**Floor-standing bath mixer with hand shower**

**Who needs it, and why**
- Owners of freestanding baths, where no wall or bath deck can carry the taps.
- The mixer stands on the floor beside the bath, fills it from a fixed spout and feeds a hand shower.

**Use**
- One hand sets both flow and temperature. A second control chooses spout or hand shower and stays where it is put, even at the lowest pressure.
- Filling: at least 20 l/min at 3 bar, at any temperature setting.
- The hand shower reaches 1.3 m from its outlet. Stowed, it drips into the bath and its hose hangs at least 100 mm clear of the floor.

**Fit to the bath**
- Bath rim up to 600 mm high, its inner edge up to 140 mm from the stand's centre line.
- At least 150 mm free above the rim, under both the spout and the stowed hand shower.
- The spout's stream lands at least 200 mm from the centre line.

**Size and mass**
- No taller than 1,000 mm and no wider than 170 mm at the floor.
- No more than 5 kg, so that one installer can hold and aim it.

**Loads**
- 150 N sideways at the top, or down or sideways at the spout's end: nothing bends for good or works loose.
- 50 N down on the head of the stowed hand shower, and 50 N on the main control.

**Water and surroundings**
- 0.5 to 6 bar, hot supply up to 70 °C.
- No bath water drawn back, and no crossing between hot and cold.
- Wet bathroom, household cleaners, bright chrome look.

**Must connect to**
- Concrete floor, with the supplies in a pocket under the stand: G3/8 compression unions for 10 mm tails.
- G1/2 shower hoses and M28 x 1 spout inserts, so that owners can replace them.

**Volume**
- 5,000 a year.

The designer's answer:

**What the brief comes down to**

The stand is a cantilever. 150 N at 841 mm, the height chosen below, puts 126 N·m into the floor. The same push sideways at the spout's end, 261 mm out, adds 39 N·m of twist, which tries to unscrew any round joint. The water side must pass 20 l/min through parts that fit a slim column.

**Decisions**

1. **Heights follow the rim.** The flat top is at 841 mm and the spout's underside at 820 mm, 220 mm above a 600 mm rim; another 50 mm of height would add 0.16 kg to the body. The hand shower lies level at 788 mm, parallel to the spout, with its nozzle tips at 776 mm. An upright holder would put the head over the floor. Lying level, the nozzles sit 157 to 240 mm ahead of the centre line and drip into the bath. The spout's outlet is at 224 mm.

2. **The column stays dry.** Water in the column itself would need two sealed ways inside it and would heat a surface that bare skin touches. Two braided hoses rise inside instead, and the column only carries load. Side by side they need a 30.6 mm opening. A 33.7 mm tube with a 1 mm wall has a 31.7 mm bore, which leaves a sleeve soldered inside it less than 0.5 mm of wall, so the next pipe size, 42.4 mm, is used.

3. **A tube with soldered ends.** A solid bar of this length would weigh 7.9 kg. A 2 mm wall would weigh 1.4 kg and put the whole mixer at about 5.6 kg; the 1 mm wall weighs 0.7 kg. A thread cut in that wall would remove nearly all of it, so turned brass sleeves are soft soldered inside, over 25 mm at the top and 35 mm at the foot. Inside the column their bores open out to 35.5 mm, which saves 0.09 kg. Soft solder leaves the drawn tube hard. Where the foot's lap ends, 150 N x 788 mm / 1,315 mm³ = 90 MPa. In the foot's thread relief, 150 N x 825 mm / 2,408 mm³ = 51 MPa.

4. **Three legs on the floor.** Three feet cannot rock on an uneven floor. The forged bracket has anchors on a 56 mm radius. In the worst direction one anchor holds 126 N·m / 84 mm = 1.5 kN. A 150 mm cover hides it all.

5. **One casting for body and spout.** A separate spout would need a joint that both seals and takes the 39 N·m. The brass body therefore includes the spout, the valve bosses and the shower arm. Sand cores form the large chambers; drills make the rest. The walls are 3 mm round the chambers and 3.5 mm along the spout; 0.5 mm more would add 0.07 kg. At the spout's root, 150 N x 240 mm / 1,270 mm³ = 28 MPa.

6. **One cartridge, one lever.** Two separate valves need two hands. A 35 mm ceramic cartridge takes flow from 25 degrees of tilt and temperature from 100 degrees of swing. The lever hangs down beside the column, square to the spout, with about 50 mm of finger room, and its tip at 637 mm stays above the rim.

7. **A ceramic diverter.** A lift diverter held up by water pressure can drop at 0.5 bar. Ceramic discs hold by friction. The knob turns 180 degrees between outlets, and a short pin shows which is open. The diverter's axis is 63 mm above the lever's, so the pin, pointing down, clears the fully raised lever's hub by about 9 mm.

8. **Check valves at three places.** One in each inlet stops crossing between hot and cold; one in the hose outlet stops bath water being drawn back.

9. **A cradle that cannot unscrew.** 50 N on the shower's head, 236 mm ahead of the arm's axis, twists the cradle with 11.8 N·m about that axis. One central thread could turn; two M4 screws 20 mm apart take 590 N each. The hose's conical nut wedges in a soft liner, and the hose leaves through a slot.

10. **A hand shower with a middle spine.** Blocked jets at 6 bar load the whole spray plate. A spine welded to its middle cuts the span from 29 to 13.8 mm, and bending stress falls with the square of the span. A brass inlet with a 28 mm tail moulded into the ABS shell takes the leverage.

**Making, at 5,000 a year**

- Body: brass cast round sand cores, then machined, polished and chromed. Its side bosses have 1 degree of draft, its seats are cut from solid metal, and its outline takes stock on the machined end faces, in a thickness still to be set.
- Column: drawn brass tube, sawn, tapered at its lower end, chromed after soldering.
- Sleeves, cartridge nut, trim dome, cover bush, hose outlet, shower inlet and pin: turned brass, with reliefs behind the male threads and flats where a spanner tightens them.
- Knob: turned and broached, with chip room beyond the spline.
- Cradle: turned, then milled.
- Bracket: hot-forged brass with 4 degrees of draft, then machined.
- Cover: drawn brass sheet, pierced after drawing.
- Lever: die-cast zinc with a hollow, drafted hub.
- Shower shell and spray plate: moulded ABS, plated, ultrasonically welded on masked faces.
- Nozzle mat: moulded silicone. Cradle liner and lever plug: moulded TPE.
- Bought: both cartridges, flow straightener, check valves, hoses, seals and screws.

**Assembly**

1. Solder the sleeves into the column and the bush into the cover; plate what shows.
2. Slide the cover and its O-ring on from below, over the tapered end. Raise it, screw on and lock the bracket, then lower it.
3. Fit check valves and supply hoses to the body, the short-necked hose first, so that a spanner reaches each hexagon.
4. Fit flow straightener, diverter, hose outlet, cradle and liner.
5. Seat the cartridge, tighten its nut, add the trim dome and test with water. Then fit lever and knob.
6. Pass the column up over the hoses and screw it into the body with thread locker.
7. Lay the mat in the spray plate and weld on the shell, already moulded round its inlet.
8. On site, raise the cover, connect the supplies, aim the spout, shim and anchor the bracket. Lower the cover and fit the shower hose and hand shower.

**Check against the brief**

| Target | Verdict |
|---|---|
| One-hand control; outlet choice stays put | Met in layout; friction at 0.5 bar to be tested |
| 20 l/min at 3 bar, any setting | Mixed: about 23 even with an aerator's loss, to be tested. Fully hot or cold: **missed**, about 19.5 with an aerator's loss; the flow straightener's gain isn't known yet |
| Shower reach 1.3 m | Met, 1.5 m hose |
| Drips into the bath | Met, nearest nozzle 157 mm out, bath's inner edge at most 140 mm |
| Hose 100 mm off the floor | About 160 mm expected, to be tested |
| 150 mm above the rim | Met: 220 mm at the spout, 176 mm at the shower |
| Stream at 200 mm | Met, 224 mm |
| 1,000 mm tall, 170 mm wide at the floor | Met, 841 and 150 mm |
| 5 kg | Not shown until weighed, as the estimate is only 0.1 kg under: body 1.9, column 0.7, floor bracket 0.5 and all else 1.8 make about 4.9 kg, without the cast-in box, which is set in the floor first. If the mixer is over, metal must come out of the body |
| 150 N at top and spout | Column stays near 90 MPa, foot near 51 MPa and the spout's root near 28 MPa, all below yield: about 300 MPa for hard-drawn C260, 120 MPa for CW617N even when soft and 80 MPa for sand-cast CC754S; locked threads, bracket, anchors and cast spout to be tested |
| 50 N on shower and lever | Cradle screws hold: 590 N / 8.8 mm² = 67 MPa in shear, against about 120 MPa for the softest A2 steel. The lever's paddle holds: 50 N x 68 mm / 78 mm³ = 44 MPa, against about 200 MPa for die-cast zinc. The lever's socket, droop in the soft liner, the ABS shell and the cartridge's stops to be tested |
| 6 bar, 70 °C | To be tested, above all the welded ABS with blocked jets |
| No backflow or crossing | Check valves fitted, to be tested |
| Bright chrome that stands cleaners | Visible metal and the hand shower are chromed; resistance to be tested |
| G3/8, G1/2 and M28 x 1 connections | G1/2 and M28 x 1 met; G3/8 only with the cast-in box, as the pocket without it is 2 x (56 - 40) = 32 mm wide |

The flow estimate: at 20 l/min the mixer with an aerator would take 1.95 bar and a single supply 1.2 bar. Mixed water splits between two supplies, so they take only 0.3 bar, and 20 x √(3 / 2.25) = 23 l/min. On one supply, 20 x √(3 / 3.15) = 19.5, and that assumes a high-flow cartridge. The spout therefore has an M28 x 1 flow straightener, whose open windows draw in no air. It must take clearly more than 3.15 - 3 = 0.15 bar off the loss at 20 l/min, which alone would only just reach the target. The aerator's share of the 1.95 bar isn't known, so the flow must be measured on hot and on cold alone; if either stays below 20 l/min, a freer cartridge or wider supplies must be fitted before release. The stream may splash more.

**Weak spots**

- Anchors want about 40 mm of sound concrete to the pocket's edge. At a 56 mm radius that leaves a very small pocket, so many floors will need a cast-in box. Before release, it must be supplied with the mixer, for setting in the floor first, and carry the anchor studs itself, or an anchor can break out and let the stand fall. It must let the bracket turn while the spout is aimed, and its hold in the concrete has to be calculated for 1.5 kN a stud.
- The cover can cock on its O-ring if pushed up at one side; it needs two hands.
- The flow straightener's thread needs a boss that swells out of the spout's rounded underside.
- The column's 1 mm wall dents more easily than a 2 mm wall would.
- The model doesn't yet have the cast-in box with its anchor studs.

design.py (build123d, millimetres) builds the pieces and their assembly, and ends with product, the parts list, where each made piece names the folder of its shop programs. Its other words: bodies: what moves as one, the first standing still; joins: how the copies of a body hold; joints: a tree, each at 0 in the pose drawn; holds_by: the pair that keeps a setting, or hand, or load; stops: copies that meet at the end of a range; loops: pins that close a linkage; order: each copy with the way it comes from, and how far; show: about six seconds of the product at work; stands: false if it is held, hung or bolted down; mounted: what a wall, door or bench holds; comes_out: pulls right out; along: threaded on before the wire is fixed; slings: cloth or cord fast to two bodies; in_place: wound, tied or threaded where it sits; yearly: how many are made in a year; spec: the ratings, loads, sizes and flows of such a product. Part 1 of 2:

FILE: design.py
"""Floor-mounted single-lever bath mixer with diverter and hand shower."""
from functools import cache
from math import cos, radians, sin, tan

from build123d import *

HEIGHT, SEAM, REACH = 841, 678, 224
DRAFT = tan(radians(1))

# Threads: major diameters, their pitch, and the relief behind them
G12, G12_PITCH = 20.955, 1.814  # G1/2, ISO 228
M36, M32, M28, M22, M15, M12, FINE, RELIEF_DEPTH = 36, 32, 28, 22, 15, 12, 1, 1.4
M39, WIDE, WIDE_RELIEF, WIDE_RELIEF_DEPTH, RELIEF_R = 39, 1.5, 2.5, 1.9, 1
M36_PITCH, M36_CHAMFER, M36_RELIEF_D = 1.25, 0.8, 34.3
G12_LENGTH, G12_RELIEF, G12_RELIEF_D = 11, 3, 18.4
CORD, GLAND_W, GLAND_DEPTH = 1.5, 2, 1.2  # O-rings and their grooves

# Column and floor mount
COLUMN_D, COLUMN_WALL = 42.4, 1  # 1 1/4 inch pipe size
TAPER_D, TAPER_ANGLE, TAPER_R, FOOT_EDGE = 41.4, 15, 3, 0.2  # lead-in for the cover's O-ring (ISO 3601-2)
TAPER_L = (COLUMN_D - TAPER_D) / 2 / tan(radians(TAPER_ANGLE))
COVER_D, COVER_H, COVER_T, COVER_R, COVER_HOLE = 150, 28, 1, 3, 45
BUSH_D, BUSH_H, BUSH_LIP, BUSH_BORE, BUSH_CORD, BUSH_GROOVE_D, BUSH_GROOVE_W = 49, 8.5, 1.5, 42.8, 2, 45.6, 2.5
SLEEVE_D, SLEEVE_BORE = COLUMN_D - 2 * COLUMN_WALL - 0.2, 31.5
SLEEVE_LAP, SLEEVE_FLANGE, SLEEVE_THREAD, SLEEVE_RELIEF, FOOT_LAP, FOOT_FLANGE = 25, 1, 9, 2.2, 35, 1.5
LAP_BORE, LAP_NECK = 35.5, 3  # inside the column both sleeves open out, to save weight
LAP_CONE = (LAP_BORE - SLEEVE_BORE) / 2
HUB_D, HUB_Z, HUB_TOP, LEG_W, LEG_H, LEG_KNEE, LEG_ANKLE, FORGE_DRAFT = 70, 4, 16, 32, 9, 30, 42, 4
ANCHOR_R, ANCHOR_HOLE, LOCK_Z, LOCK_D, LOCK_L = 56, 9, (HUB_Z + HUB_TOP) / 2, 5, 12
COLUMN_Z = HUB_TOP + FOOT_FLANGE
COLUMN_L = SEAM - SLEEVE_FLANGE - COLUMN_Z

# Body: heights from the seam, stations along y from the column's axis
TOP, LEVER_Z, DIVERTER_Z, SEAM_CHAMFER = HEIGHT - SEAM, 47, 110, 0.5
SPOUT_ROOT_R, SPOUT_NOSE_R, SPOUT_L, BLEND = 21, 19.5, 242, 3
BOSS_D, BOSS_Y, NECK_D, NECK_Y, ARM_D, ARM_Y, OUTLET_Y = 40, 46, 28, 26, 32, -60, -48
WALL, ROOF, THROAT_H, THROAT_W, GALLERY_D, PARTITION = 3, 3, 4, 24, 24, 4
MIXED_ZONE, SPOUT_ZONE, LEAD_IN = (4, 12.5), (-13, -3.5), 2.6
AERATOR_SEAT, AERATOR_MOUTH, AERATOR_BOSS_D = 9, 17.5, 34  # seat and mouth are depths under the top
AERATOR_GAP, AERATOR_L, AERATOR_PORT, AERATOR_RELIEF, AERATOR_RELIEF_D = 1.5, 7, 21, 3.5, 28.2
RECESS, RECESS_D, TAP_DEPTH, CARTRIDGE_BORE = 13, 34.9, SLEEVE_THREAD + 1.5 * M36_PITCH, 35
SUPPLIES, SUPPLY_SEAL_D, SUPPLY_SEAL, SUPPLY_THREAD = [(8.75, -1), (-8.75, -1)], 15.5, 4, 10
CHECK_D, CHECK_L, CHECK_PLAY = 14, 14, 1  # DN10 push-in check valve
PORT_D, WAY_D, WAY_RISE = 7.5, 10, 2  # drilled waterways; the arm's lies above its axis
DIVERTER_BORE, DIVERTER_THREAD, ARM_BORE, ARM_BORE_END = 20, 6, 16, -23
OUTLET_SEAT, OUTLET_SPOT_D, OUTLET_GLAND_D, OUTLET_STUD = 11, 21.5, 15.5, 8.5
SCREWS, SCREW_D, SCREW_L, SCREW_HEAD_D, SCREW_TOP = [(-10, 0), (10, 0)], 4, 12, 8.96, 5  # ISO 10642 for the cradle

# 35 mm flat-base mixing cartridge: heights from its base
FLOOR_Y, CARTRIDGE_D, SHOULDER, STEM, STEM_TOP, TIP_ARM = 8, 34.8, 28, 9, 59, 12
INLETS, MIXED_PORT, PEGS, PEG_D, PEG_L = [(-6.7, -6.7), (6.7, -6.7)], (0, 7), [(-13, -0.5), (13, -0.5)], 4, 2
DISC_Z, DISC_R, DISC_OFFSET, HOLDER_Z = 7, 13.5, 2.5, 14.2
TILT, SWING, DIVERT = 25, 50, 180
PIVOT_Y = FLOOR_Y + SHOULDER
NUT_H, NUT_COLLAR, NUT_TOP, NUT_RELIEF = 6, 10.5, 14.5, 1.3  # heights from the pivot
NUT_BORE, NUT_MOUTH_D, NUT_FLARE, NUT_FLATS, NUT_CORNERS = 24.4, 26, 2, 27, 30.5
DOME_R, DOME_TOP, DOME_MOUTH_D, DOME_FLATS, DOME_SKIRT_D, DOME_SKIRT, DOME_THREAD = 22, 16.5, 28, 34, 34.7, 3.4, 5

# Lever: z = 0 is its outer face
LEVER_Y, LEVER_L, PADDLE_W, PADDLE_T, LEVER_FLARE, LEVER_RIM, RIM_SLANT = 77.5, 88, 38, 3.5, 5, 26.5, 5
LEVER_BORE, LEVER_END, SOCKET, SOCKET_WALL, SOCKET_L, RIB_W, LEVER_SCREW_Z = 37, 2.5, 9.1, 2, 20, 6.5, -15
PLUG_D, PLUG_L, PLUG_HEAD_D, PLUG_HEAD = 4.5, 4, 6, 0.8

# Diverter knob: z = 0 is the rim of its skirt
KNOB_Y, KNOB_D, KNOB_L, PIN_Z, PIN_D, PIN_L, PIN_SEAT = 26.5, 28, 31.5, 21, 8, 11, 13
SKIRT_D, SKIRT_L, PILOT_D, PILOT_L, SPLINE_END, KNOB_SCREW_Z, PIN_STUD = 25.4, 7, 7, 25, 18, 13, 7
SPLINE_D, SPLINE_ROOT, SPLINE_TEETH, SPLINE_PLAY = 7.6, 6.9, 20, 0.12  # standard tap spline

# Cradle, outlet and hose
CRADLE_L, CRADLE_SEAT, CRADLE_SLOT = 30, 20, 18
SCREW_HOLE, SCREW_POCKET_D, CRADLE_MOUTH_D = 4.3, 9.4, 28
LINER_D, LINER_L, LINER_SLOT, FUNNEL_D, FUNNEL_L, BARB_H, BARB_W = 25, 20, 15.6, 27.5, 3, 0.7, 4
OUTLET_D, OUTLET_COLLAR, OUTLET_BORE, OUTLET_FLATS = G12, 12, 8, 18
HOSE_D, HOSE_BORE, CONE_D, CONE_L, CONE_TAPER, CONE_THREAD, CONE_EDGE, WASHER_GAP = 14, 8.5, 23.6, 26, 0.1, 10, 1.2, 1.6
SHOWER_X, SHOWER_Y, SHOWER_Z = -19, ARM_Y - CRADLE_SEAT, SEAM + DIVERTER_Z
CONE_X = SHOWER_X + G12_LENGTH - CONE_THREAD
OUTLET_Z = SHOWER_Z - OUTLET_SEAT
CONE_Z = OUTLET_Z - OUTLET_COLLAR - G12_LENGTH + CONE_THREAD
HOSE_LOOP = [(-5, -48, 670), (-13, -51, 535), (-15, -54, 420), (-6, -56, 317), (31, -55, 228), (126, -53, 169),
             (226, -52, 204), (271, -54, 312), (265, -59, 438), (203, -68, 609), (109, -78, 735), (50, -80, 778)]

# Hand shower: the origin is on the inlet's axis in the rear face; sections are (half width, top, corner radius)
STICK_L, STICK_REAR, STICK_NOSE, STICK_SEAM, PLATE_T = 217, (13, 11.5, 12), (16.5, 7, 10), -9.5, 1.5
SHELL_WALL, REBATE, REBATE_H, STEP_H, MAT_T = 3, 2, 2.5, 1, 2
INLET_D, INLET_FLATS, INLET_L, INLET_BORE, INLET_COLLAR = 20, 15, 28, 10, 0.8
INLET_GROOVES, INLET_GROOVE_D, INLET_GROOVE_W = (-16, -23), 14, 2
CORING = [(7.5, STICK_SEAM), (11.2, STICK_SEAM), (11.1, STICK_SEAM + 3), (10, STICK_SEAM + 3)]
SPINE, SPINE_W, DIRECTOR_H, DIRECTOR_W = (-40, -STICK_L - 4), 1.4, 0.3, 0.9
NOZZLE_D, JET_D, NOZZLE_PROUD, NOZZLE_PITCH, NOZZLE_COUNT, NOZZLE_ROWS = 3, 1.3, 0.6, 10, 9, (-8.5, -3.5, 3.5, 8.5)
NOZZLES = [(-STICK_L - 2 + i * NOZZLE_PITCH, y) for i in range(NOZZLE_COUNT) for y in NOZZLE_ROWS]

UP = (Align.CENTER, Align.CENTER, Align.MIN)
DOWN = (Align.CENTER, Align.CENTER, Align.MAX)
CUT = Mode.SUBTRACT


def side(z, y=0):
    """A plane on a level axis at height z, facing the lever's side, with its own y upward."""
    return Plane((0, y, z), x_dir=(-1, 0, 0), z_dir=(0, 1, 0))


def turned(*profile):
    """A round solid about z from a closed row of (diameter, z)."""
    with BuildPart() as part:
        with BuildSketch(Plane.XZ):
            points = [(d / 2, z) for d, z in profile]
            area = sum(a[0] * b[1] - a[1] * b[0] for a, b in zip(points, points[1:] + points[:1]))
            Polygon(*(points if area > 0 else points[::-1]), align=None)
        revolve(axis=Axis.Z)
    return part.part


def steps(start, *rows):
    """A stepped round solid about z from start through rows of (diameter, z where it ends)."""
    starts = [start, *(z for _, z in rows)]
    return turned((0, start), *(p for (d, z), z0 in zip(rows, starts) for p in ((d, z0), (d, z))), (0, rows[-1][1]))


def drilled(d, depth):
    """A hole down from z = 0 that ends in the point of a 140 degree drill."""
    return turned((0, 0), (d, 0), (d, -depth), (0, -depth - d / 2 * tan(radians(20))))


def groove(root_d, z, width):
    """What an outside groove takes away, from z upward."""
    return turned((root_d, z), (root_d + 12, z), (root_d + 12, z + width), (root_d, z + width))


def round_relief(root_d, z, width):
    """The same with a round root, behind a thread that carries bending."""
    with BuildPart() as part:
        with BuildSketch(Plane.XZ) as section, Locations((root_d / 2, z)):
            Rectangle(6, width, align=Align.MIN)
            for way in (0, -1):
                fillet(section.vertices().group_by(Axis.X)[0].sort_by(Axis.Y)[way], RELIEF_R)
        revolve(axis=Axis.Z)
    return part.part


def flats(across, z, count=2, length=20):
    """What spanner flats take away, from z upward."""
    with BuildPart() as part:
        with BuildSketch(Plane.XY.offset(z)), PolarLocations(across, count, 90):
            Rectangle(across, across)
        extrude(amount=length)
    return part.part


def sector(r0, r1, z0, z1, a0, a1):
    """Part of a ring about z, between two angles from +x."""
    with BuildPart() as part:
        with BuildSketch(Plane.XZ.rotated((0, 0, a0))), Locations((r0, z0)):
            Rectangle(r1 - r0, z1 - z0, align=Align.MIN)
        revolve(axis=Axis.Z, revolution_arc=a1 - a0)
    return part.part


def spline_outline(play=0):
    corners = 2 * SPLINE_TEETH
    radii = [((SPLINE_D, SPLINE_ROOT)[k % 2] + play) / 2 for k in range(corners)]
    return [(r * cos(radians(360 * k / corners)), r * sin(radians(360 * k / corners))) for k, r in enumerate(radii)]


# ---- Body

def spout(inset, length):
    """The spout's cone, round about the top face's middle line."""
    end_r = SPOUT_ROOT_R + (SPOUT_NOSE_R - SPOUT_ROOT_R) * length / SPOUT_L
    return Plane((0, 0, TOP), z_dir=(-1, 0, 0)) * Solid.make_cone(SPOUT_ROOT_R - inset, end_r - inset, length)


def aerator_boss():
    """Carries the flow straightener's thread all round, where the spout's flanks fall away."""
    with BuildPart() as part:  # deep enough for five full turns below the tap's run-out
        add(turned((0, 0), (AERATOR_BOSS_D, 0), (AERATOR_BOSS_D, -AERATOR_MOUTH), (0, -AERATOR_MOUTH - 1)))
        fillet(part.edges().filter_by(GeomType.CIRCLE).sort_by(Axis.Z)[0], 2)
    return Pos(-REACH, 0, TOP) * part.part


@cache
def body_outside(stock=0):
    """The outer shape, with stock on the faces that are machined."""
    with BuildPart() as part:
        with Locations((0, 0, -stock)):
            Cylinder(COLUMN_D / 2, TOP + COLUMN_D, align=UP)
        for z, d, y in ((LEVER_Z, BOSS_D, BOSS_Y), (DIVERTER_Z, NECK_D, NECK_Y), (DIVERTER_Z, ARM_D, ARM_Y)):
            end = y + stock * y / abs(y)
            add(side(z) * turned((0, 0), (d + 2 * DRAFT * abs(y), 0), (d - 2 * DRAFT * stock, end), (0, end)))
        add(spout(0, SPOUT_L))
        fillet(part.edges().filter_by(GeomType.BSPLINE), BLEND)
        add(aerator_boss())
        fillet(part.edges().filter_by(GeomType.BSPLINE).filter_by_position(Axis.X, -SPOUT_L, AERATOR_BOSS_D - REACH), 2)
        with Locations((-SPOUT_L, 0, TOP)):
            Sphere(SPOUT_NOSE_R, rotation=(0, 90, 0))
        split(bisect_by=Plane.XY.offset(TOP + stock), keep=Keep.BOTTOM)
    return part.part


@cache
def body_waterways():
    """The cored chambers: cartridge to diverter, and diverter to flow straightener."""
    inner_r, gap = COLUMN_D / 2 - WALL, GALLERY_D / 2 + PARTITION
    with BuildPart() as part:
        add(steps(LEVER_Z + MIXED_PORT[1] - 2.5, (2 * inner_r, DIVERTER_Z - gap)))
        add(steps(DIVERTER_Z + gap, (2 * inner_r, TOP)))
        fillet(part.edges().filter_by(GeomType.CIRCLE), 2)
        add(side(LEVER_Z) * steps(FLOOR_Y - WALL, (CARTRIDGE_BORE + 2 * WALL, BOSS_Y)), mode=CUT)
        for (y0, y1), way, bore in ((MIXED_ZONE, -1, DIVERTER_BORE), (SPOUT_ZONE, 1, ARM_BORE)):
            with BuildSketch(side(DIVERTER_Z, y0)):
                Circle(GALLERY_D / 2)
                with Locations((0, way * gap)):
                    Rectangle(GALLERY_D - PARTITION, 2 * gap - GALLERY_D / 2)
            extrude(amount=y1 - y0)
            add(side(DIVERTER_Z, y0) * turned((0, 0), (bore + 2, 0), (bore - 1, -LEAD_IN), (0, -LEAD_IN)))  # leads an O-ring in
        add(spout(WALL + 0.5, REACH - M28 / 2 - PARTITION))
        with BuildSketch(Plane.XY.offset(TOP - ROOF)), Locations((-REACH, 0)):
            SlotCenterToCenter(2 * (SPOUT_L - REACH), THROAT_W)
        extrude(amount=-THROAT_H)
        split(bisect_by=Plane.XY.offset(TOP - ROOF), keep=Keep.BOTTOM)
    return part.part


CHECK_Z = RECESS + SUPPLY_THREAD + CHECK_PLAY
SUPPLY_PORT = [(SUPPLY_SEAL_D, RECESS + SUPPLY_SEAL), (M15, RECESS + SUPPLY_THREAD + 1.5), (CHECK_D, CHECK_Z + CHECK_L),
               (CHECK_D - 0.5, CHECK_Z + CHECK_L + 0.5)]
OUTLET_PORT = [(OUTLET_SPOT_D, -OUTLET_SEAT), (OUTLET_GLAND_D, GLAND_DEPTH - OUTLET_SEAT), (M12, OUTLET_STUD + 2 - OUTLET_SEAT),
               (M12 - FINE, WAY_RISE + WAY_D / 2 + 0.5)]
RISER_TOP = LEVER_Z + INLETS[0][1] + 3
PORT_DEPTH, MIXED_DEPTH, PEG_DEPTH = FLOOR_Y + 2, WALL + 2, PEG_L + 0.5
NUT_TAP, DIVERTER_TAP, DIVERTER_CORE_HOLE = BOSS_Y - PIVOT_Y + 2 * M36_PITCH, DIVERTER_THREAD + 1, DIVERTER_THREAD + 2.5
SCREW_TAP, SCREW_CORE_D, SCREW_CORE = SCREW_L - SCREW_TOP + 1.5, 3.3, SCREW_L - SCREW_TOP + 3


def make_body():
    with BuildPart() as part:
        add(body_outside())
        add(body_waterways(), mode=CUT)
        chamfer(part.faces().sort_by(Axis.Z)[0].edges(), SEAM_CHAMFER)
        # M36 x 1.25 for the column, and two ports for M15 x 1 supply hoses with DN10 check valves
        add(steps(0, (M36, TAP_DEPTH), (RECESS_D, RECESS)), mode=CUT)
        with Locations(*SUPPLIES):
            add(steps(RECESS, *SUPPLY_PORT), mode=CUT)
            add(Rot(180, 0, 0) * drilled(WAY_D, RISER_TOP), mode=CUT)
        # Seat of the 35 mm cartridge, which is also the core hole of the nut's M36 x 1.25 (minor diameter 8H)
        add(side(LEVER_Z) * steps(FLOOR_Y, (CARTRIDGE_BORE, BOSS_Y - NUT_TAP), (M36, BOSS_Y)), mode=CUT)
        for spots, d, depth in ((INLETS, PORT_D, PORT_DEPTH), ([MIXED_PORT], PORT_D, MIXED_DEPTH), (PEGS, PEG_D + 0.2, PEG_DEPTH)):
            for spot in spots:
                add(side(LEVER_Z, FLOOR_Y) * Pos(spot) * drilled(d, depth), mode=CUT)
        # Diverter's seat, and the blind waterway from it to the hose outlet
        add(side(DIVERTER_Z) * steps(ARM_BORE_END, (ARM_BORE, sum(SPOUT_ZONE) / 2), (DIVERTER_BORE, NECK_Y - DIVERTER_CORE_HOLE),
                                     (M22 - FINE, NECK_Y - DIVERTER_TAP), (M22, NECK_Y)), mode=CUT)
        add(side(DIVERTER_Z + WAY_RISE, ARM_BORE_END) * drilled(WAY_D, ARM_BORE_END - OUTLET_Y), mode=CUT)
        with Locations((0, OUTLET_Y, DIVERTER_Z)):
            add(steps(-ARM_D, *OUTLET_PORT), mode=CUT)
        for spot in SCREWS:  # M4 for the cradle, in the arm's dry end
            add(side(DIVERTER_Z, ARM_Y) * Pos(spot) * (steps(0, (SCREW_D, SCREW_TAP)) + Rot(180, 0, 0) * drilled(SCREW_CORE_D, SCREW_CORE)), mode=CUT)
        # Seat of the M28 x 1 flow straightener; the tap's lead runs out in a relief
        with Locations((-REACH, 0, TOP)):
            add(steps(-COLUMN_D, (AERATOR_RELIEF_D, -AERATOR_MOUTH), (M28, -AERATOR_SEAT - AERATOR_RELIEF), (AERATOR_RELIEF_D, -AERATOR_SEAT),
                      (AERATOR_PORT, -ROOF - 1)), mode=CUT)
    return part.part


def make_straightener():
    """M28 x 1 coin-slot flow straightener, with open windows that draw in no air; z = 0 is the face that bears on its washer."""
    with BuildPart() as part:
        add(steps(-AERATOR_L, (M28, 0), (AERATOR_PORT - 1, 2)))
        add(steps(2 - AERATOR_L, (AERATOR_PORT - 3, 2)), mode=CUT)
        with Locations((0, 0, -AERATOR_L)):
            Box(12, 2, 1.2, align=UP, mode=CUT)
        for a in (26, 72, 118, 206, 252, 298):  # clear of the coin slot
            add(sector(4, 8.5, -2 * AERATOR_L, 0, a, a + 36), mode=CUT)
    return part.part


# ---- Column and floor mount

def make_column():
    """The cover goes on from below, over a taper that stays hidden under it."""
    bore = COLUMN_D - 2 * COLUMN_WALL
    with BuildPart() as part:
        add(turned((bore, 0), (TAPER_D, 0), (COLUMN_D, TAPER_L), (COLUMN_D, COLUMN_L), (bore, COLUMN_L)))
        fillet(part.edges().filter_by(GeomType.CIRCLE).group_by(Axis.Z)[1], TAPER_R)
    return part.part


SLEEVE = [(M36 - 2 * M36_CHAMFER, SLEEVE_THREAD), (M36, SLEEVE_THREAD - M36_CHAMFER), (M36, 0), (COLUMN_D, 0), (COLUMN_D, -SLEEVE_FLANGE),
          (SLEEVE_D, -SLEEVE_FLANGE), (SLEEVE_D, -SLEEVE_FLANGE - SLEEVE_LAP)]


def make_sleeve():
    """z = 0 bears on the body; its flange sits on the column's end, and is polished and plated with it."""
    with BuildPart() as part:
        add(turned((SLEEVE_BORE, SLEEVE_THREAD), *SLEEVE, (LAP_BORE, -SLEEVE_FLANGE - SLEEVE_LAP),
                   (LAP_BORE, -SLEEVE_FLANGE - LAP_NECK - LAP_CONE), (SLEEVE_BORE, -SLEEVE_FLANGE - LAP_NECK)))
        add(round_relief(M36_RELIEF_D, 0, SLEEVE_RELIEF), mode=CUT)
    return part.part


FOOT_END = HUB_Z - HUB_TOP
FOOT = [(M39 - 2, FOOT_END), (M39, FOOT_END + 1), (M39, 0), (TAPER_D - 2 * FOOT_EDGE, 0), (TAPER_D, FOOT_EDGE), (TAPER_D, FOOT_FLANGE),
        (SLEEVE_D, FOOT_FLANGE), (SLEEVE_D, FOOT_FLANGE + FOOT_LAP)]

def make_foot():
    """The column's lower sleeve; z = 0 bears on the bracket. Thread and flange pass freely through the cover's O-ring."""
    with BuildPart() as part:
        add(turned((SLEEVE_BORE, FOOT_END), *FOOT, (LAP_BORE, FOOT_FLANGE + FOOT_LAP),
                   (LAP_BORE, FOOT_FLANGE + LAP_NECK + LAP_CONE), (SLEEVE_BORE, FOOT_FLANGE + LAP_NECK)))
        add(round_relief(M39 - WIDE_RELIEF_DEPTH, -WIDE_RELIEF, WIDE_RELIEF), mode=CUT)
    return part.part


def bracket_underside():
    """The room under the hub, through which the supply hoses pass into the floor."""
    with BuildPart() as part:
        for z, r in ((0, LEG_ANKLE), (HUB_Z, LEG_KNEE)):
            with BuildSketch(Plane.XY.offset(z)):
                RegularPolygon(r, 3, major_radius=False)
        loft()
    return part.part


def bracket_forging(stock=0):
    """A ring on three sloping legs, low enough under the cover's bush to be set plumb on shims."""
    top, knee = HUB_TOP + stock, HUB_TOP - 0.5
    with BuildPart() as part:
        with BuildSketch(), PolarLocations(ANCHOR_R / 2, 3, 60):
            SlotCenterToCenter(ANCHOR_R, LEG_W)
        extrude(amount=top, taper=FORGE_DRAFT)
        add(turned((0, 0), (HUB_D, 0), (HUB_D - 2 * top * tan(radians(FORGE_DRAFT)), top), (0, top)))
        add(turned((0, 0), (COVER_D, 0), (COVER_D, LEG_H), (2 * LEG_ANKLE + 10, LEG_H), (2 * LEG_KNEE + 8, knee), (HUB_D - 7, knee),
                   (HUB_D - 7 - 2 * (top - knee), top), (0, top)), mode=Mode.INTERSECT)
        add(bracket_underside(), mode=CUT)
    return part.part


def make_bracket():
    with BuildPart() as part:
        add(bracket_forging())
        Hole(M39 / 2)
        with PolarLocations(ANCHOR_R, 3, 60):
            Hole(ANCHOR_HOLE / 2)  # for M8 expansion anchors in the floor, which are left out
        with Locations(Plane.YZ.shift_origin((0, 0, LOCK_Z))):
            Cylinder(LOCK_D / 2, HUB_D, align=UP, mode=CUT)  # M5 lock screw
    return part.part


def make_cover():
    with BuildPart() as part:
        Cylinder(COVER_D / 2, COVER_H, align=UP)
        fillet(part.edges().sort_by(Axis.Z)[-1], COVER_R)
        offset(amount=-COVER_T, openings=part.faces().sort_by(Axis.Z)[0])
        Hole(COVER_HOLE / 2)
    return part.part

BUSH = [(COVER_HOLE - 0.8, BUSH_LIP), (COVER_HOLE - 0.2, BUSH_LIP - 0.3), (COVER_HOLE - 0.2, 0), (BUSH_D, 0), (BUSH_D, -BUSH_H)]
BUSH_GROOVE_Z = -(BUSH_H + BUSH_GROOVE_W) / 2


def make_bush():
    with BuildPart() as part:
        add(turned((BUSH_BORE, BUSH_LIP), *BUSH, (BUSH_BORE, -BUSH_H)))
        add(steps(BUSH_GROOVE_Z, (BUSH_GROOVE_D, BUSH_GROOVE_Z + BUSH_GROOVE_W)), mode=CUT)
    return part.part


NECKS, NIPPLE_FLATS, NIPPLE_HEX, FERRULE_D, FERRULE_L, BRAID_D, TAIL_D, TAIL_L = (15, 42), 11, 6, 13, 18, 12, 10, 25


def make_supply_hose(neck):
    """DN8 braided hose, M15 x 1 nipple to a 10 mm tail for a G3/8 compression union; z = 0 bears on the body.
    Necks of two lengths stagger the hexagons. It is 850 long and runs on into the floor pocket; drawn down to the floor only"""
    floor, hexagon = -SEAM - RECESS, -neck - NIPPLE_HEX
    with BuildPart() as part:
        add(steps(floor, (TAIL_D, floor + TAIL_L), (FERRULE_D, floor + TAIL_L + FERRULE_L), (BRAID_D, hexagon - FERRULE_L), (FERRULE_D, hexagon),
                  (NIPPLE_FLATS - 0.5, -2), (M15 + 2, 0), (SUPPLY_SEAL_D - 0.1, 1), (SUPPLY_SEAL_D - 2 * GLAND_DEPTH, 1 + GLAND_W), (M15, SUPPLY_THREAD)))
        with BuildSketch(Plane.XY.offset(hexagon)):
            RegularPolygon(NIPPLE_FLATS / 2, 6, major_radius=False)
        extrude(amount=NIPPLE_HEX)
        Hole(PORT_D / 2)
    return part.part


def make_check_valve():
    """DN10 push-in check valve, 14 mm across."""
    return make_washer(10, CHECK_D + 0.09, CHECK_L)


# ---- Mixing cartridge, nut, dome and lever

def make_cartridge_housing():
    """Housing, base and fixed ceramic disc as one"""
    with BuildPart() as part:
        add(steps(0, (CARTRIDGE_D, SHOULDER), (NUT_BORE - 0.4, SHOULDER + 8)))
        add(steps(DISC_Z, (32.5, SHOULDER - 3), (20.2, SHOULDER + 8)), mode=CUT)
        with Locations(*PEGS):
            Cylinder(PEG_D / 2, PEG_L, align=DOWN)
        with Locations(*INLETS, MIXED_PORT):
            Cylinder(PORT_D / 2, DISC_Z - 2, align=UP, mode=CUT)
            add(turned((8.6, 0), (12.4, 0), (12.4, GLAND_DEPTH), (8.6, GLAND_DEPTH)), mode=CUT)
        for a0, a1 in ((-145, -95), (-85, -35)):  # hot and cold windows
            add(sector(5.6, 10, 2, DISC_Z, a0, a1), mode=CUT)
        with BuildSketch(Plane.XY.offset(2)):
            SlotCenterPoint((0, 2.75), (0, 5.5), 8.6)
        extrude(amount=DISC_Z - 2, mode=CUT)
        add(sector(10, 13, SHOULDER - 3, SHOULDER - 1, 80 - SWING, 100 + SWING), mode=CUT)  # track of the holder's lug
    return part.part


def make_cartridge_disc():
    """Moving ceramic disc and its carrier, with the mixing chamber underneath."""
    with BuildPart() as part:
        with Locations((0, DISC_OFFSET, DISC_Z)):
            Cylinder(DISC_R, HOLDER_Z - DISC_Z - 0.1, align=UP)
        with Locations((0, 0, DISC_Z)):
            Box(12, 12, 12, align=UP)
        with BuildSketch(Plane.XY.offset(DISC_Z)):
            SlotCenterPoint((0, 3.5), (0, 7), 9.6)
        extrude(amount=5, mode=CUT)
        with Locations((0, 0, SHOULDER - TIP_ARM - 2.7)):
            Box(6.4, 5.1, 8, align=UP, mode=CUT)
    return part.part


def make_cartridge_holder():
    """Pivot holder: guides the disc, and the ends of its slot stop the stem."""
    lean, reach = tan(radians(TILT)), STEM / 2 / cos(radians(TILT))
    with BuildPart() as part:
        add(steps(HOLDER_Z, (32, SHOULDER - 3.05), (20, SHOULDER + 6)))
        add(sector(10.2, 12.8, SHOULDER - 4, SHOULDER - 1.2, 80, 100))
        with Locations((0, 0, HOLDER_Z)):
            Box(12.2, 34, 5, align=UP, mode=CUT)
        with BuildSketch(Plane.YZ.shift_origin((0, 0, SHOULDER))):
            Polygon((-7, -10), (reach, -10), (reach, 0), (reach + 7 * lean, 7), (-STEM / 2, 7), (-STEM / 2, 0), align=None)
        extrude(amount=STEM / 2 + 0.1, both=True, mode=CUT)
        with Locations((0, 0, SHOULDER)):
            Cylinder(1.55, 20, rotation=(0, 90, 0), mode=CUT)
    return part.part


def make_cartridge_stem():
    """9 mm square stem with its pivot pin at the origin and the tip that slides the disc."""
    with BuildPart() as part:
        Box(STEM, STEM, STEM_TOP - SHOULDER, align=UP)
        Box(6, 2.6, TIP_ARM, align=DOWN)
        Cylinder(4, STEM, rotation=(0, 90, 0))
        Cylinder(1.5, 19, rotation=(0, 90, 0))
        with Locations((0, 0, -TIP_ARM)):
            Cylinder(2.5, 6, rotation=(0, 90, 0))
    return part.part


NUT = [(NUT_FLATS - 0.2, NUT_TOP), (NUT_CORNERS, NUT_TOP - 1), (NUT_CORNERS, NUT_COLLAR), (M32, NUT_COLLAR - 0.7), (M32, NUT_H),
       (M36 - 2 * M36_CHAMFER, NUT_H), (M36, NUT_H - M36_CHAMFER), (M36, M36_CHAMFER), (M36 - 2 * M36_CHAMFER, 0)]
NUT_MOUTH = [(NUT_MOUTH_D, NUT_TOP), (NUT_BORE, NUT_TOP - NUT_FLARE)]


def make_cartridge_nut():
    """M36 x 1.25 in the boss, M32 x 1 for the dome, and a hexagon above the boss's face; the mouth flares clear of the tilted stem."""
    with BuildPart() as part:
        add(turned(*NUT_MOUTH[::-1], *NUT, (NUT_BORE, 0)))
        add(groove(M32 - RELIEF_DEPTH, NUT_H, NUT_RELIEF), mode=CUT)
        add(flats(NUT_FLATS, NUT_COLLAR, 6), mode=CUT)
    return part.part


DOME_SEAT = BOSS_Y - PIVOT_Y
DOME_END, DOME_FLAT_Z = DOME_SEAT - DOME_SKIRT, DOME_SEAT + 1
DOME_ROOM = [(M32 - FINE, NUT_TOP - 0.6), (DOME_MOUTH_D, NUT_TOP + 0.3), (DOME_MOUTH_D, DOME_TOP)]


def make_dome():
    """A spherical ring about the stem's pivot, which covers the nut and seats on the boss's face; two flats give a grip."""
    with BuildPart() as part:
        Sphere(DOME_R)
        add(steps(DOME_SEAT, (2 * DOME_R, DOME_TOP)), mode=Mode.INTERSECT)
        add(steps(DOME_END, (DOME_SKIRT_D, DOME_SEAT)))
        add(turned((0, DOME_END), (M32, DOME_END), (M32, DOME_END + DOME_THREAD), (M32 - FINE, DOME_END + DOME_THREAD), *DOME_ROOM, (0, DOME_TOP)), mode=CUT)
        add(flats(DOME_FLATS, DOME_FLAT_Z), mode=CUT)
    return part.part


LEVER_EDGE = 1
STEM_GRIP = FLOOR_Y + STEM_TOP - LEVER_Y + SOCKET_L


def lever_casting():
    hub_r, depth = BOSS_D / 2, LEVER_RIM + 4
    with BuildPart() as part:
        with BuildSketch(Plane.XZ) as flare:
            Polygon((0, 0), (0, -depth), (hub_r - 0.4, -depth), (hub_r, -PADDLE_T), (LEVER_L, -PADDLE_T), (LEVER_L, 0), align=None)
            fillet(flare.vertices().sort_by_distance((hub_r, -PADDLE_T, 0))[0], LEVER_FLARE)
        revolve(axis=Axis.Z)
        with BuildSketch():
            SlotCenterPoint((0, (PADDLE_W / 2 - LEVER_L) / 2), (0, 0), PADDLE_W)
        extrude(amount=-depth, taper=0.5, mode=Mode.INTERSECT)
        add(turned((0, 0), (BOSS_D, 0), (BOSS_D - 0.8, -depth), (0, -depth)))
        fillet(part.faces().sort_by(Axis.Z)[-1].edges(), LEVER_EDGE)
        split(bisect_by=Plane((0, 0, -LEVER_RIM), z_dir=(0, -sin(radians(RIM_SLANT)), cos(radians(RIM_SLANT)))))
        add(turned((0, -LEVER_END), (LEVER_BORE - 1.2, -LEVER_END), (LEVER_BORE, -depth), (0, -depth)), mode=CUT)
        # Socket that seats on the end of the 9 mm square stem, and a rib for the set screw
        with BuildSketch(Plane.XY.offset(-SOCKET_L)):
            RectangleRounded(SOCKET + 2 * SOCKET_WALL, SOCKET + 2 * SOCKET_WALL, SOCKET_WALL)
            with Locations((0, LEVER_BORE / 4)):
                Rectangle(RIB_W, LEVER_BORE / 2)
        extrude(amount=SOCKET_L - LEVER_END + 0.5, taper=-1)
        for mouth, reach in ((SOCKET + 0.2, STEM_GRIP), (SOCKET - 1.6, SOCKET_L - LEVER_END)):
            with BuildSketch(Plane.XY.offset(-SOCKET_L)):
                Rectangle(mouth, mouth)
            extrude(amount=reach, taper=0.6, mode=CUT)
    return part.part


PLUG_SEAT = BOSS_D / 2 - PLUG_HEAD - 0.2
PLUG_BORE = PLUG_SEAT - PLUG_L - 0.5


def make_lever():
    with BuildPart() as part:
        add(lever_casting())
        with Locations(side(LEVER_SCREW_Z)):  # M4 set screw under a plug
            add(steps(0, (4, PLUG_BORE), (PLUG_D, PLUG_SEAT), (PLUG_HEAD_D + 0.2, BOSS_D)), mode=CUT)
    return part.part


def make_plug():
    """A soft plug with a barb."""
    with BuildPart() as part:
        add(turned((0, PLUG_HEAD), (PLUG_HEAD_D, PLUG_HEAD), (PLUG_HEAD_D, 0), (PLUG_D + 0.1, 0), (PLUG_D + 0.1, -1), (PLUG_D + 0.5, -1.2),
                   (PLUG_D + 0.5, -2.5), (PLUG_D - 0.3, -PLUG_L), (2.2, -PLUG_L), (2, -0.4), (0, -0.4)))
    return part.part


# ---- Diverter: z is the distance from the column's axis

DIVERTER_RINGS, FOOT_RING, FIXED_DISC, DIVERTER_PORT_D, DIVERTER_PORT_R = (14.8, 0), -18, 1, 6.6, 4.2
SPOUT_PORT_R, SPOUT_PORT_ANGLES = (2.2, 7.2), (20, 160)


def make_diverter_shell():
    """M22 x 1 ceramic diverter: shell and fixed disc as one"""
    with BuildPart() as part:
        add(steps(-21, (ARM_BORE - 0.1, SPOUT_ZONE[0] + 1), (18, -3), (DIVERTER_BORE - 0.1, NECK_Y - DIVERTER_THREAD), (M22, NECK_Y), (24.5, NECK_Y + 1.5)))
        with BuildSketch(Plane.XY.offset(NECK_Y)):
            RegularPolygon(8.5, 6, major_radius=False)
        extrude(amount=6.5)
        for d, z in (*((DIVERTER_BORE, z) for z in DIVERTER_RINGS), (ARM_BORE, FOOT_RING)):
            add(groove(d - 2 * GLAND_DEPTH, z - GLAND_W / 2, GLAND_W), mode=CUT)
        add(steps(FIXED_DISC, (16, 13), (12, 17), (8, NECK_Y + 6.5)), mode=CUT)
        add(sector(5, 7.5, 13, 16, 75 - DIVERT, 105), mode=CUT)  # track of the spindle's lug
        with Locations((0, 0, 8.5)):
            Box(9, 24, 8, mode=CUT)  # inlet windows
        add(sector(*SPOUT_PORT_R, -11, FIXED_DISC, *SPOUT_PORT_ANGLES), mode=CUT)
        with Locations((0, DIVERTER_PORT_R + 4, -7.5)):
            Box(11, 8, 7, mode=CUT)  # window to the spout
        with Locations((0, -DIVERTER_PORT_R)):
            add(steps(-11, (DIVERTER_PORT_D, FIXED_DISC)), mode=CUT)
        with BuildSketch(Plane.XY.offset(-11)), Locations((0, -DIVERTER_PORT_R)):
            Circle(DIVERTER_PORT_D / 2)
        with BuildSketch(Plane.XY.offset(-17)):
            Circle(5)
        loft(mode=CUT)  # way to the shower
        add(steps(-21, (10, -17)), mode=CUT)
    return part.part


def make_diverter_spindle():
    """Splined spindle with the moving disc."""
    with BuildPart() as part:
        add(steps(FIXED_DISC, (15.8, 4), (4, 13), (11.9, 17), (7.9, KNOB_Y + SKIRT_L)))
        add(sector(5, 7.3, 13.2, 15.8, 75, 105))
        add(sector(*SPOUT_PORT_R, FIXED_DISC, 4, *SPOUT_PORT_ANGLES), mode=CUT)
        with BuildSketch(Plane.XY.offset(KNOB_Y + SKIRT_L)):
            Polygon(*spline_outline(), align=None)
        extrude(amount=SPLINE_END - SKIRT_L - 0.5)
    return part.part


KNOB = [(KNOB_D - 1.6, KNOB_L), (KNOB_D, KNOB_L - 0.8), (KNOB_D, 0.3), (KNOB_D - 0.6, 0)]


def make_knob():
    with BuildPart() as part:
        add(turned((0, KNOB_L), *KNOB, (SKIRT_D, 0), (SKIRT_D, SKIRT_L), (0, SKIRT_L)))
        add(Rot(180, 0, 0) * drilled(PILOT_D, PILOT_L), mode=CUT)
        with BuildSketch():
            Polygon(*spline_outline(SPLINE_PLAY), align=None)
        extrude(amount=SPLINE_END, mode=CUT)
        add(side(PIN_Z) * steps(0, (4, PIN_SEAT), (PIN_D + 0.1, KNOB_D)), mode=CUT)  # M4 for the pin
        add(side(KNOB_SCREW_Z) * steps(-KNOB_D, (4, 0)), mode=CUT)  # M4 set screw
    return part.part


PIN = [(2.9, PIN_STUD), (4, PIN_STUD - 0.55), (4, 0), (PIN_D, 0), (PIN_D, 0.5 - PIN_L), (PIN_D - 1, -PIN_L)]
PIN_RELIEF_D, PIN_RELIEF = 3, 1.3


def make_pin():
    with BuildPart() as part:
        add(turned((0, PIN_STUD), *PIN, (0, -PIN_L)))
        add(groove(PIN_RELIEF_D, 0, PIN_RELIEF), mode=CUT)
    return part.part


# ---- Cradle, outlet, hose and hand shower

CRADLE = [(ARM_D - 0.6, 0), (ARM_D, -0.3), (ARM_D, 0.4 - CRADLE_L), (ARM_D - 0.8, -CRADLE_L)]


def make_cradle():
    """z = 0 bears on the arm; two countersunk screws, reached through the fork's slot, draw it tight."""
    fork, sink = Plane((0, 0, -CRADLE_SEAT), z_dir=(-1, 0, 0)), (SCREW_HEAD_D - SCREW_HOLE) / 2
    with BuildPart() as part:
        add(turned((0, 0), *CRADLE, (0, -CRADLE_L)))
        add(fork * steps(-ARM_D, (CRADLE_MOUTH_D, -LINER_L / 2), (LINER_D, ARM_D)), mode=CUT)
        with Locations((0, 0, -CRADLE_SEAT)):
            Box(ARM_D + 2, CRADLE_SLOT, ARM_D, align=DOWN, mode=CUT)
        with Locations(*SCREWS):
            add(turned((0, 0), (SCREW_HOLE, 0), (SCREW_HOLE, sink - SCREW_TOP), (SCREW_HEAD_D, -SCREW_TOP), (SCREW_POCKET_D, -SCREW_TOP),
                       (SCREW_POCKET_D, -CRADLE_SEAT), (0, -CRADLE_SEAT)), mode=CUT)
    return part.part


def cone_d(depth):
    """Diameter of the standard conical hose nut, so far behind its mouth."""
    return CONE_D - CONE_TAPER * depth


def liner_bore():
    """The funnel that leads the hose's cone in, its seat, and the slot that lets the hose out."""
    half, mouth = LINER_L / 2, -LINER_L / 2 - FUNNEL_L
    with BuildPart() as part:
        add(Rot(0, 0, 90) * turned((0, mouth), (FUNNEL_D - 1, mouth), (cone_d(-CONE_X - half), -half), (cone_d(half - CONE_X), half), (0, half)))
        with BuildSketch(Plane.XY.offset(mouth)), Locations((0, LINER_D / 2)):
            Rectangle(LINER_SLOT, LINER_D)
        extrude(amount=half - mouth, taper=1)
    return part.part


def make_liner():
    """A soft C that grips the hose's cone; z runs along the hose, and the slot opens toward +y."""
    half, lips, back = LINER_L / 2, CRADLE_L - CRADLE_SEAT - 0.2, -LINER_D / 2
    catch = SCREWS[1][0] - SCREW_POCKET_D / 2 + 0.5
    with BuildPart() as part:
        add(steps(-half - FUNNEL_L, (FUNNEL_D, -half), (LINER_D, half)))
        with Locations((0, lips / 2)):  # lips in the fork's slot keep it from turning
            Box(CRADLE_SLOT - 0.3, lips, LINER_L)
        with BuildSketch(Plane.YZ):  # a barb that snaps into the rear screw's pocket
            Polygon((back - BARB_H, catch), (back + 0.5, catch), (back + 0.5, half), (back + 0.2, half), align=None)
        extrude(amount=BARB_W / 2, both=True)
        add(liner_bore(), mode=CUT)
    return part.part


OUTLET_END = -OUTLET_COLLAR - G12_LENGTH
OUTLET = [(M12 - 1.4, OUTLET_STUD), (M12, OUTLET_STUD - 0.7), (M12, 0), (OUTLET_D, 0), (G12, OUTLET_END + 1.2), (G12 - 2.4, OUTLET_END)]
OUTLET_RELIEF, OUTLET_CHECK_Z, OUTLET_FLAT_Z = 1.6, OUTLET_END + CHECK_L + 0.3, -OUTLET_COLLAR - G12_RELIEF


def make_outlet():
    """M12 x 1 into the arm, G1/2 for the hose, with a seat for a check valve and two flats for a spanner."""
    with BuildPart() as part:
        add(turned((OUTLET_BORE, OUTLET_STUD), *OUTLET, (CHECK_D, OUTLET_END), (CHECK_D, OUTLET_CHECK_Z), (OUTLET_BORE, OUTLET_CHECK_Z)))
        add(groove(M12 - RELIEF_DEPTH, 0, OUTLET_RELIEF), mode=CUT)
        add(groove(G12_RELIEF_D, OUTLET_FLAT_Z, G12_RELIEF), mode=CUT)
        add(flats(OUTLET_FLATS, OUTLET_FLAT_Z), mode=CUT)
    return part.part


HOSE_ENDS = [Plane((0, OUTLET_Y, CONE_Z), z_dir=(0, 0, -1)), Plane((CONE_X, SHOWER_Y, SHOWER_Z), z_dir=(1, 0, 0))]
FLANGE_Z = CONE_THREAD + WASHER_GAP


def make_hose_nut():
    """Conical G1/2 nut with a fluted grip band; z = 0 is its mouth."""
    with BuildPart() as part:
        add(turned((G12, 0), (CONE_D, 0), (cone_d(CONE_L - CONE_EDGE), CONE_L - CONE_EDGE), (cone_d(CONE_L) - 2 * CONE_EDGE, CONE_L),
                   (15.2, CONE_L), (15.2, FLANGE_Z + 2), (18.8, FLANGE_Z + 2), (18.8, CONE_THREAD), (G12, CONE_THREAD)))
        with BuildSketch(Plane.XY.offset(12)), PolarLocations(cone_d(12) / 2 + 0.3, 36):
            Circle(0.6)
        extrude(amount=6, taper=-2.5, mode=CUT)
    return part.part

def make_shower_hose():
    """Smooth 1500 mm hose with crimped, flanged ends; it lies in the product's frame."""
    start, end = (plane.offset(CONE_L) for plane in HOSE_ENDS)
    with BuildPart() as part:
        with BuildLine() as path:
            Spline(start.origin, *HOSE_LOOP, end.origin, tangents=[start.z_dir, -end.z_dir])
        with BuildSketch(start):
            Circle(HOSE_D / 2)
            Circle(HOSE_BORE / 2, mode=CUT)
        sweep(path=path.line)
        with Locations(*HOSE_ENDS):
            add(turned((HOSE_BORE, FLANGE_Z), (18.5, FLANGE_Z), (18.5, FLANGE_Z + 2), (15, FLANGE_Z + 2), (15, CONE_L), (HOSE_BORE, CONE_L)))
    return part.part


def stick(inset=0):
    """The hand shower's solid above the seam, drawn in by inset: a tapering shank and a round nose."""
    halves = []
    for x, (w, top, r) in ((0, STICK_REAR), (-STICK_L, STICK_NOSE)):
        with BuildSketch(Plane.YZ.offset(x)) as half:
            Polygon((0, STICK_SEAM), (w - inset, STICK_SEAM), (w - inset - DRAFT * (top - STICK_SEAM), top - inset), (0, top - inset), align=None)
            fillet(half.vertices().group_by(Axis.Y)[-1].sort_by(Axis.X)[-1], r - inset)
        halves.append(half.sketch.face())
    with BuildPart() as part:
        loft(halves, ruled=True)
        mirror(about=Plane.XZ)
        revolve(halves[1], Axis((-STICK_L, 0, 0), (0, 0, 1)), 180)
        if inset:
            split(bisect_by=Plane((-inset - INLET_L, 0, STICK_SEAM), z_dir=(-1, 0, -DRAFT)))
    return part.part


def slab(inset, z0, z1, taper=0):
    """The hand shower's outline between two heights; drawn in by inset, it ends ahead of the inlet."""
    end = -inset - INLET_L if inset else 0
    rear, nose = STICK_REAR[0] - inset - end / STICK_L * (STICK_NOSE[0] - STICK_REAR[0]), STICK_NOSE[0] - inset
    with BuildPart() as part:
        with BuildSketch(Plane.XY.offset(z0)):
            with BuildLine():
                Polyline((-STICK_L, -nose), (end, -rear), (end, rear), (-STICK_L, nose))
                ThreePointArc((-STICK_L, nose), (-STICK_L - nose, 0), (-STICK_L, -nose))
            make_face()
        extrude(amount=z1 - z0, dir=(0, 0, 1), taper=taper)
    return part.part


def ridge(ends, width, z, height, taper):
    """A strip along the hand shower's middle, from z upward."""
    with BuildPart() as part:
        with BuildSketch(Plane.XY.offset(z)), Locations((sum(ends) / 2, 0)):
            SlotCenterToCenter(ends[0] - ends[1], width)
        extrude(amount=height, taper=taper)
    return part.part


INLET = [(G12 - 2.4, G12_LENGTH), (G12, G12_LENGTH - 1.2), (G12, 0), (INLET_D, 0), (INLET_D, -INLET_L)]

def make_inlet():
    """G1/2 nipple whose long tail, keyed by flats and grooves, is moulded into the shell and takes the hand shower's leverage."""
    with BuildPart() as part:
        add(turned((INLET_BORE, G12_LENGTH), *INLET, (INLET_BORE, -INLET_L)))
        add(groove(G12_RELIEF_D, INLET_COLLAR, G12_RELIEF), mode=CUT)
        for z in INLET_GROOVES:
            add(groove(INLET_GROOVE_D, z, INLET_GROOVE_W), mode=CUT)
        add(Rot(0, 180, 0) * flats(INLET_FLATS, 0, length=INLET_L), mode=CUT)
    return part.part


def shell_room():
    """The hollow, with a rebate that locates the spray plate and bears on the mat, and a spine that ties the plate's middle to the roof."""
    with BuildPart() as part:
        add(stick(SHELL_WALL))
        add(slab(REBATE, STICK_SEAM, STICK_SEAM + REBATE_H))
        add(ridge(SPINE, SPINE_W, STICK_SEAM + STEP_H, STICK_REAR[1] - STICK_SEAM, -0.5), mode=CUT)
        with BuildSketch(Plane.YZ.offset(-REBATE)):  # dry pockets beside the inlet keep the wall even
            Polygon(*CORING, align=None)
            mirror(about=Plane.YZ)
        extrude(amount=REBATE - INLET_L)
    return part.part


def make_shell():
    with BuildPart() as part:
        add(stick())
        add(shell_room(), mode=CUT)
        with Locations(Plane.YZ):
            add(make_inlet(), mode=CUT)
            add(steps(-INLET_L - SHELL_WALL - 1, (INLET_BORE, 0)), mode=CUT)
    return part.part


def make_spray_plate():
    """Energy directors run under the shell's rim, spine and inlet; welding melts them and closes the seam."""
    inset, tip, step = (REBATE - DIRECTOR_W) / 2, STICK_SEAM + DIRECTOR_H, STICK_SEAM + STEP_H
    with BuildPart() as part:
        add(slab(0, STICK_SEAM - PLATE_T, STICK_SEAM))
        split(bisect_by=Plane.YZ.offset(-0.2), keep=Keep.BOTTOM)  # clear of the inlet's collar
        fillet(part.faces().sort_by(Axis.Z)[0].edges(), 0.8)
        add(slab(inset, STICK_SEAM, tip, 45) - slab(inset + DIRECTOR_W, STICK_SEAM, tip, -45))
        add(slab(REBATE + 0.1, STICK_SEAM, step))
        for ends, z in ((SPINE, step), ((-2, 2 - INLET_L), STICK_SEAM)):
            add(ridge(ends, DIRECTOR_W, z, DIRECTOR_H, 45))
        with Locations(*NOZZLES):
            Cylinder(NOZZLE_D / 2, 30, mode=CUT)
    return part.part


def make_nozzle_mat():
    """Its rim is squeezed between the spray plate and the shell's rebate, and its slit closes round the spine."""
    z, tips = STICK_SEAM + STEP_H, STICK_SEAM - PLATE_T - NOZZLE_PROUD
    with BuildPart() as part:
        add(slab(REBATE + 0.2, z, z + MAT_T))
        add(ridge(SPINE, SPINE_W - 0.1, z, MAT_T, 0), mode=CUT)
        with Locations(*((x, y, tips) for x, y in NOZZLES)):
            Cylinder(NOZZLE_D / 2, z - tips, align=UP)
            Cylinder(JET_D / 2, z - tips + MAT_T, align=UP, mode=CUT)
    return part.part


# ---- Standard parts

def make_o_ring(bore, cord=CORD):
    with BuildPart() as part:
        Torus((bore + cord) / 2, cord / 2)
    return part.part


def make_washer(bore, d, t):
    return turned((bore, 0), (d, 0), (d, t), (bore, t))


def make_countersunk_screw():
    with BuildPart() as part:
        add(turned((0, 0), (SCREW_HEAD_D, 0), (SCREW_D, (SCREW_D - SCREW_HEAD_D) / 2), (SCREW_D, -SCREW_L), (0, -SCREW_L)))
        with BuildSketch():
            RegularPolygon(1.25, 6, major_radius=False)
        extrude(amount=-1.5, mode=CUT)
    return part.part


def make_set_screw(d, length):
    with BuildPart() as part:
        add(turned((0, 0), (d, 0), (d, 0.5 - length), (d - 1, -length), (0, -length)))
        with BuildSketch():
            RegularPolygon(d / 4, 6, major_radius=False)
        extrude(amount=-3, mode=CUT)
    return part.part


if __name__ == "__main__":
    flip = Rot(180, 0, 0)
    lever_axis, knob_axis = side(SEAM + LEVER_Z).location, side(SHOWER_Z).location
    cartridge, pivot, lever = (lever_axis * Pos(0, 0, y) for y in (FLOOR_Y, PIVOT_Y, LEVER_Y))
    knob, cradle = knob_axis * Pos(0, 0, KNOB_Y), knob_axis * Pos(0, 0, ARM_Y)
    shower, outlet = Pos(SHOWER_X, SHOWER_Y, SHOWER_Z), Pos(0, OUTLET_Y, OUTLET_Z)
    bush, aerator = Pos(0, 0, COVER_H - COVER_T), Pos(-REACH, 0, HEIGHT - AERATOR_SEAT - AERATOR_GAP)
    supplies = [Pos(x, y, SEAM + RECESS) for x, y in SUPPLIES]
    spray_face = shower * Pos(0, 0, -DIRECTOR_H)
    check_valve, hose_nut, cradle_screw = make_check_valve(), make_hose_nut(), make_countersunk_screw()
    m4_screw, hose_washer = make_set_screw(4, 8), make_washer(9, 18.6, 2)
    port_ring, nipple_ring, diverter_ring, arm_ring = (make_o_ring(bore) for bore in (9, 13, 17.5, 13.5))
    assembly = Compound(children=[
        Pos(0, 0, SEAM) * make_body(),  # Body-1
        Pos(0, 0, COLUMN_Z) * make_column(),  # Column-1
        Pos(0, 0, SEAM) * make_sleeve(),  # Sleeve-1
        Pos(0, 0, HUB_TOP) * make_foot(),  # Foot-1
        Pos() * make_bracket(),  # Floor bracket-1
        Pos(M39 / 2 + LOCK_L, 0, LOCK_Z) * Rot(0, 90, 0) * make_set_screw(LOCK_D, LOCK_L),  # Lock screw-1
        Pos() * make_cover(),  # Cover-1
        bush * make_bush(),  # Cover bush-1
        bush * Pos(0, 0, -BUSH_H / 2) * make_o_ring(42, BUSH_CORD),  # Cover O-ring-1
        supplies[0] * make_supply_hose(NECKS[0]),  # Supply hose-1
        supplies[1] * make_supply_hose(NECKS[1]),  # Long-neck supply hose-1
        *[place * Pos(0, 0, 1 + GLAND_W / 2) * nipple_ring for place in supplies],  # Nipple O-ring
        *[place * Pos(0, 0, SUPPLY_THREAD + CHECK_PLAY) * check_valve for place in supplies],  # Check valve
        outlet * Pos(0, 0, OUTLET_CHECK_Z - CHECK_L) * check_valve,  # Check valve-3
        aerator * make_washer(AERATOR_PORT, 26.6, 1.8),  # Aerator washer-1
        aerator * make_straightener(),  # Flow straightener-1
        cartridge * make_cartridge_housing(),  # Cartridge housing-1
        cartridge * make_cartridge_disc(),  # Cartridge disc-1
        cartridge * make_cartridge_holder(),  # Cartridge holder-1
        pivot * make_cartridge_stem(),  # Cartridge stem-1
        *[cartridge * Pos(x, y, GLAND_DEPTH / 2) * port_ring for x, y in (*INLETS, MIXED_PORT)],  # Port O-ring
        pivot * make_cartridge_nut(),  # Cartridge nut-1
        pivot * make_dome(),  # Trim dome-1
        lever * make_lever(),  # Lever-1
        lever * side(LEVER_SCREW_Z, STEM / 2 + 8).location * m4_screw,  # Set screw-1
        lever * side(LEVER_SCREW_Z, PLUG_SEAT).location * make_plug(),  # Lever plug-1
        knob_axis * make_diverter_shell(),  # Diverter shell-1
        knob_axis * make_diverter_spindle(),  # Diverter spindle-1
        *[knob_axis * Pos(0, 0, z) * diverter_ring for z in DIVERTER_RINGS],  # Diverter O-ring
        knob_axis * Pos(0, 0, FOOT_RING) * arm_ring,  # Arm O-ring-1
        knob * make_knob(),  # Knob-1
        knob * side(KNOB_SCREW_Z, -SPLINE_D / 2 - 8).location * flip * m4_screw,  # Set screw-2
        knob * side(PIN_Z, PIN_SEAT).location * flip * make_pin(),  # Knob pin-1
        cradle * make_cradle(),  # Cradle-1
        *[cradle * Pos(x, y, -SCREW_TOP) * flip * cradle_screw for x, y in SCREWS],  # Cradle screw
        Plane((0, SHOWER_Y, SHOWER_Z), x_dir=(0, 0, 1), z_dir=(1, 0, 0)) * make_liner(),  # Cradle liner-1
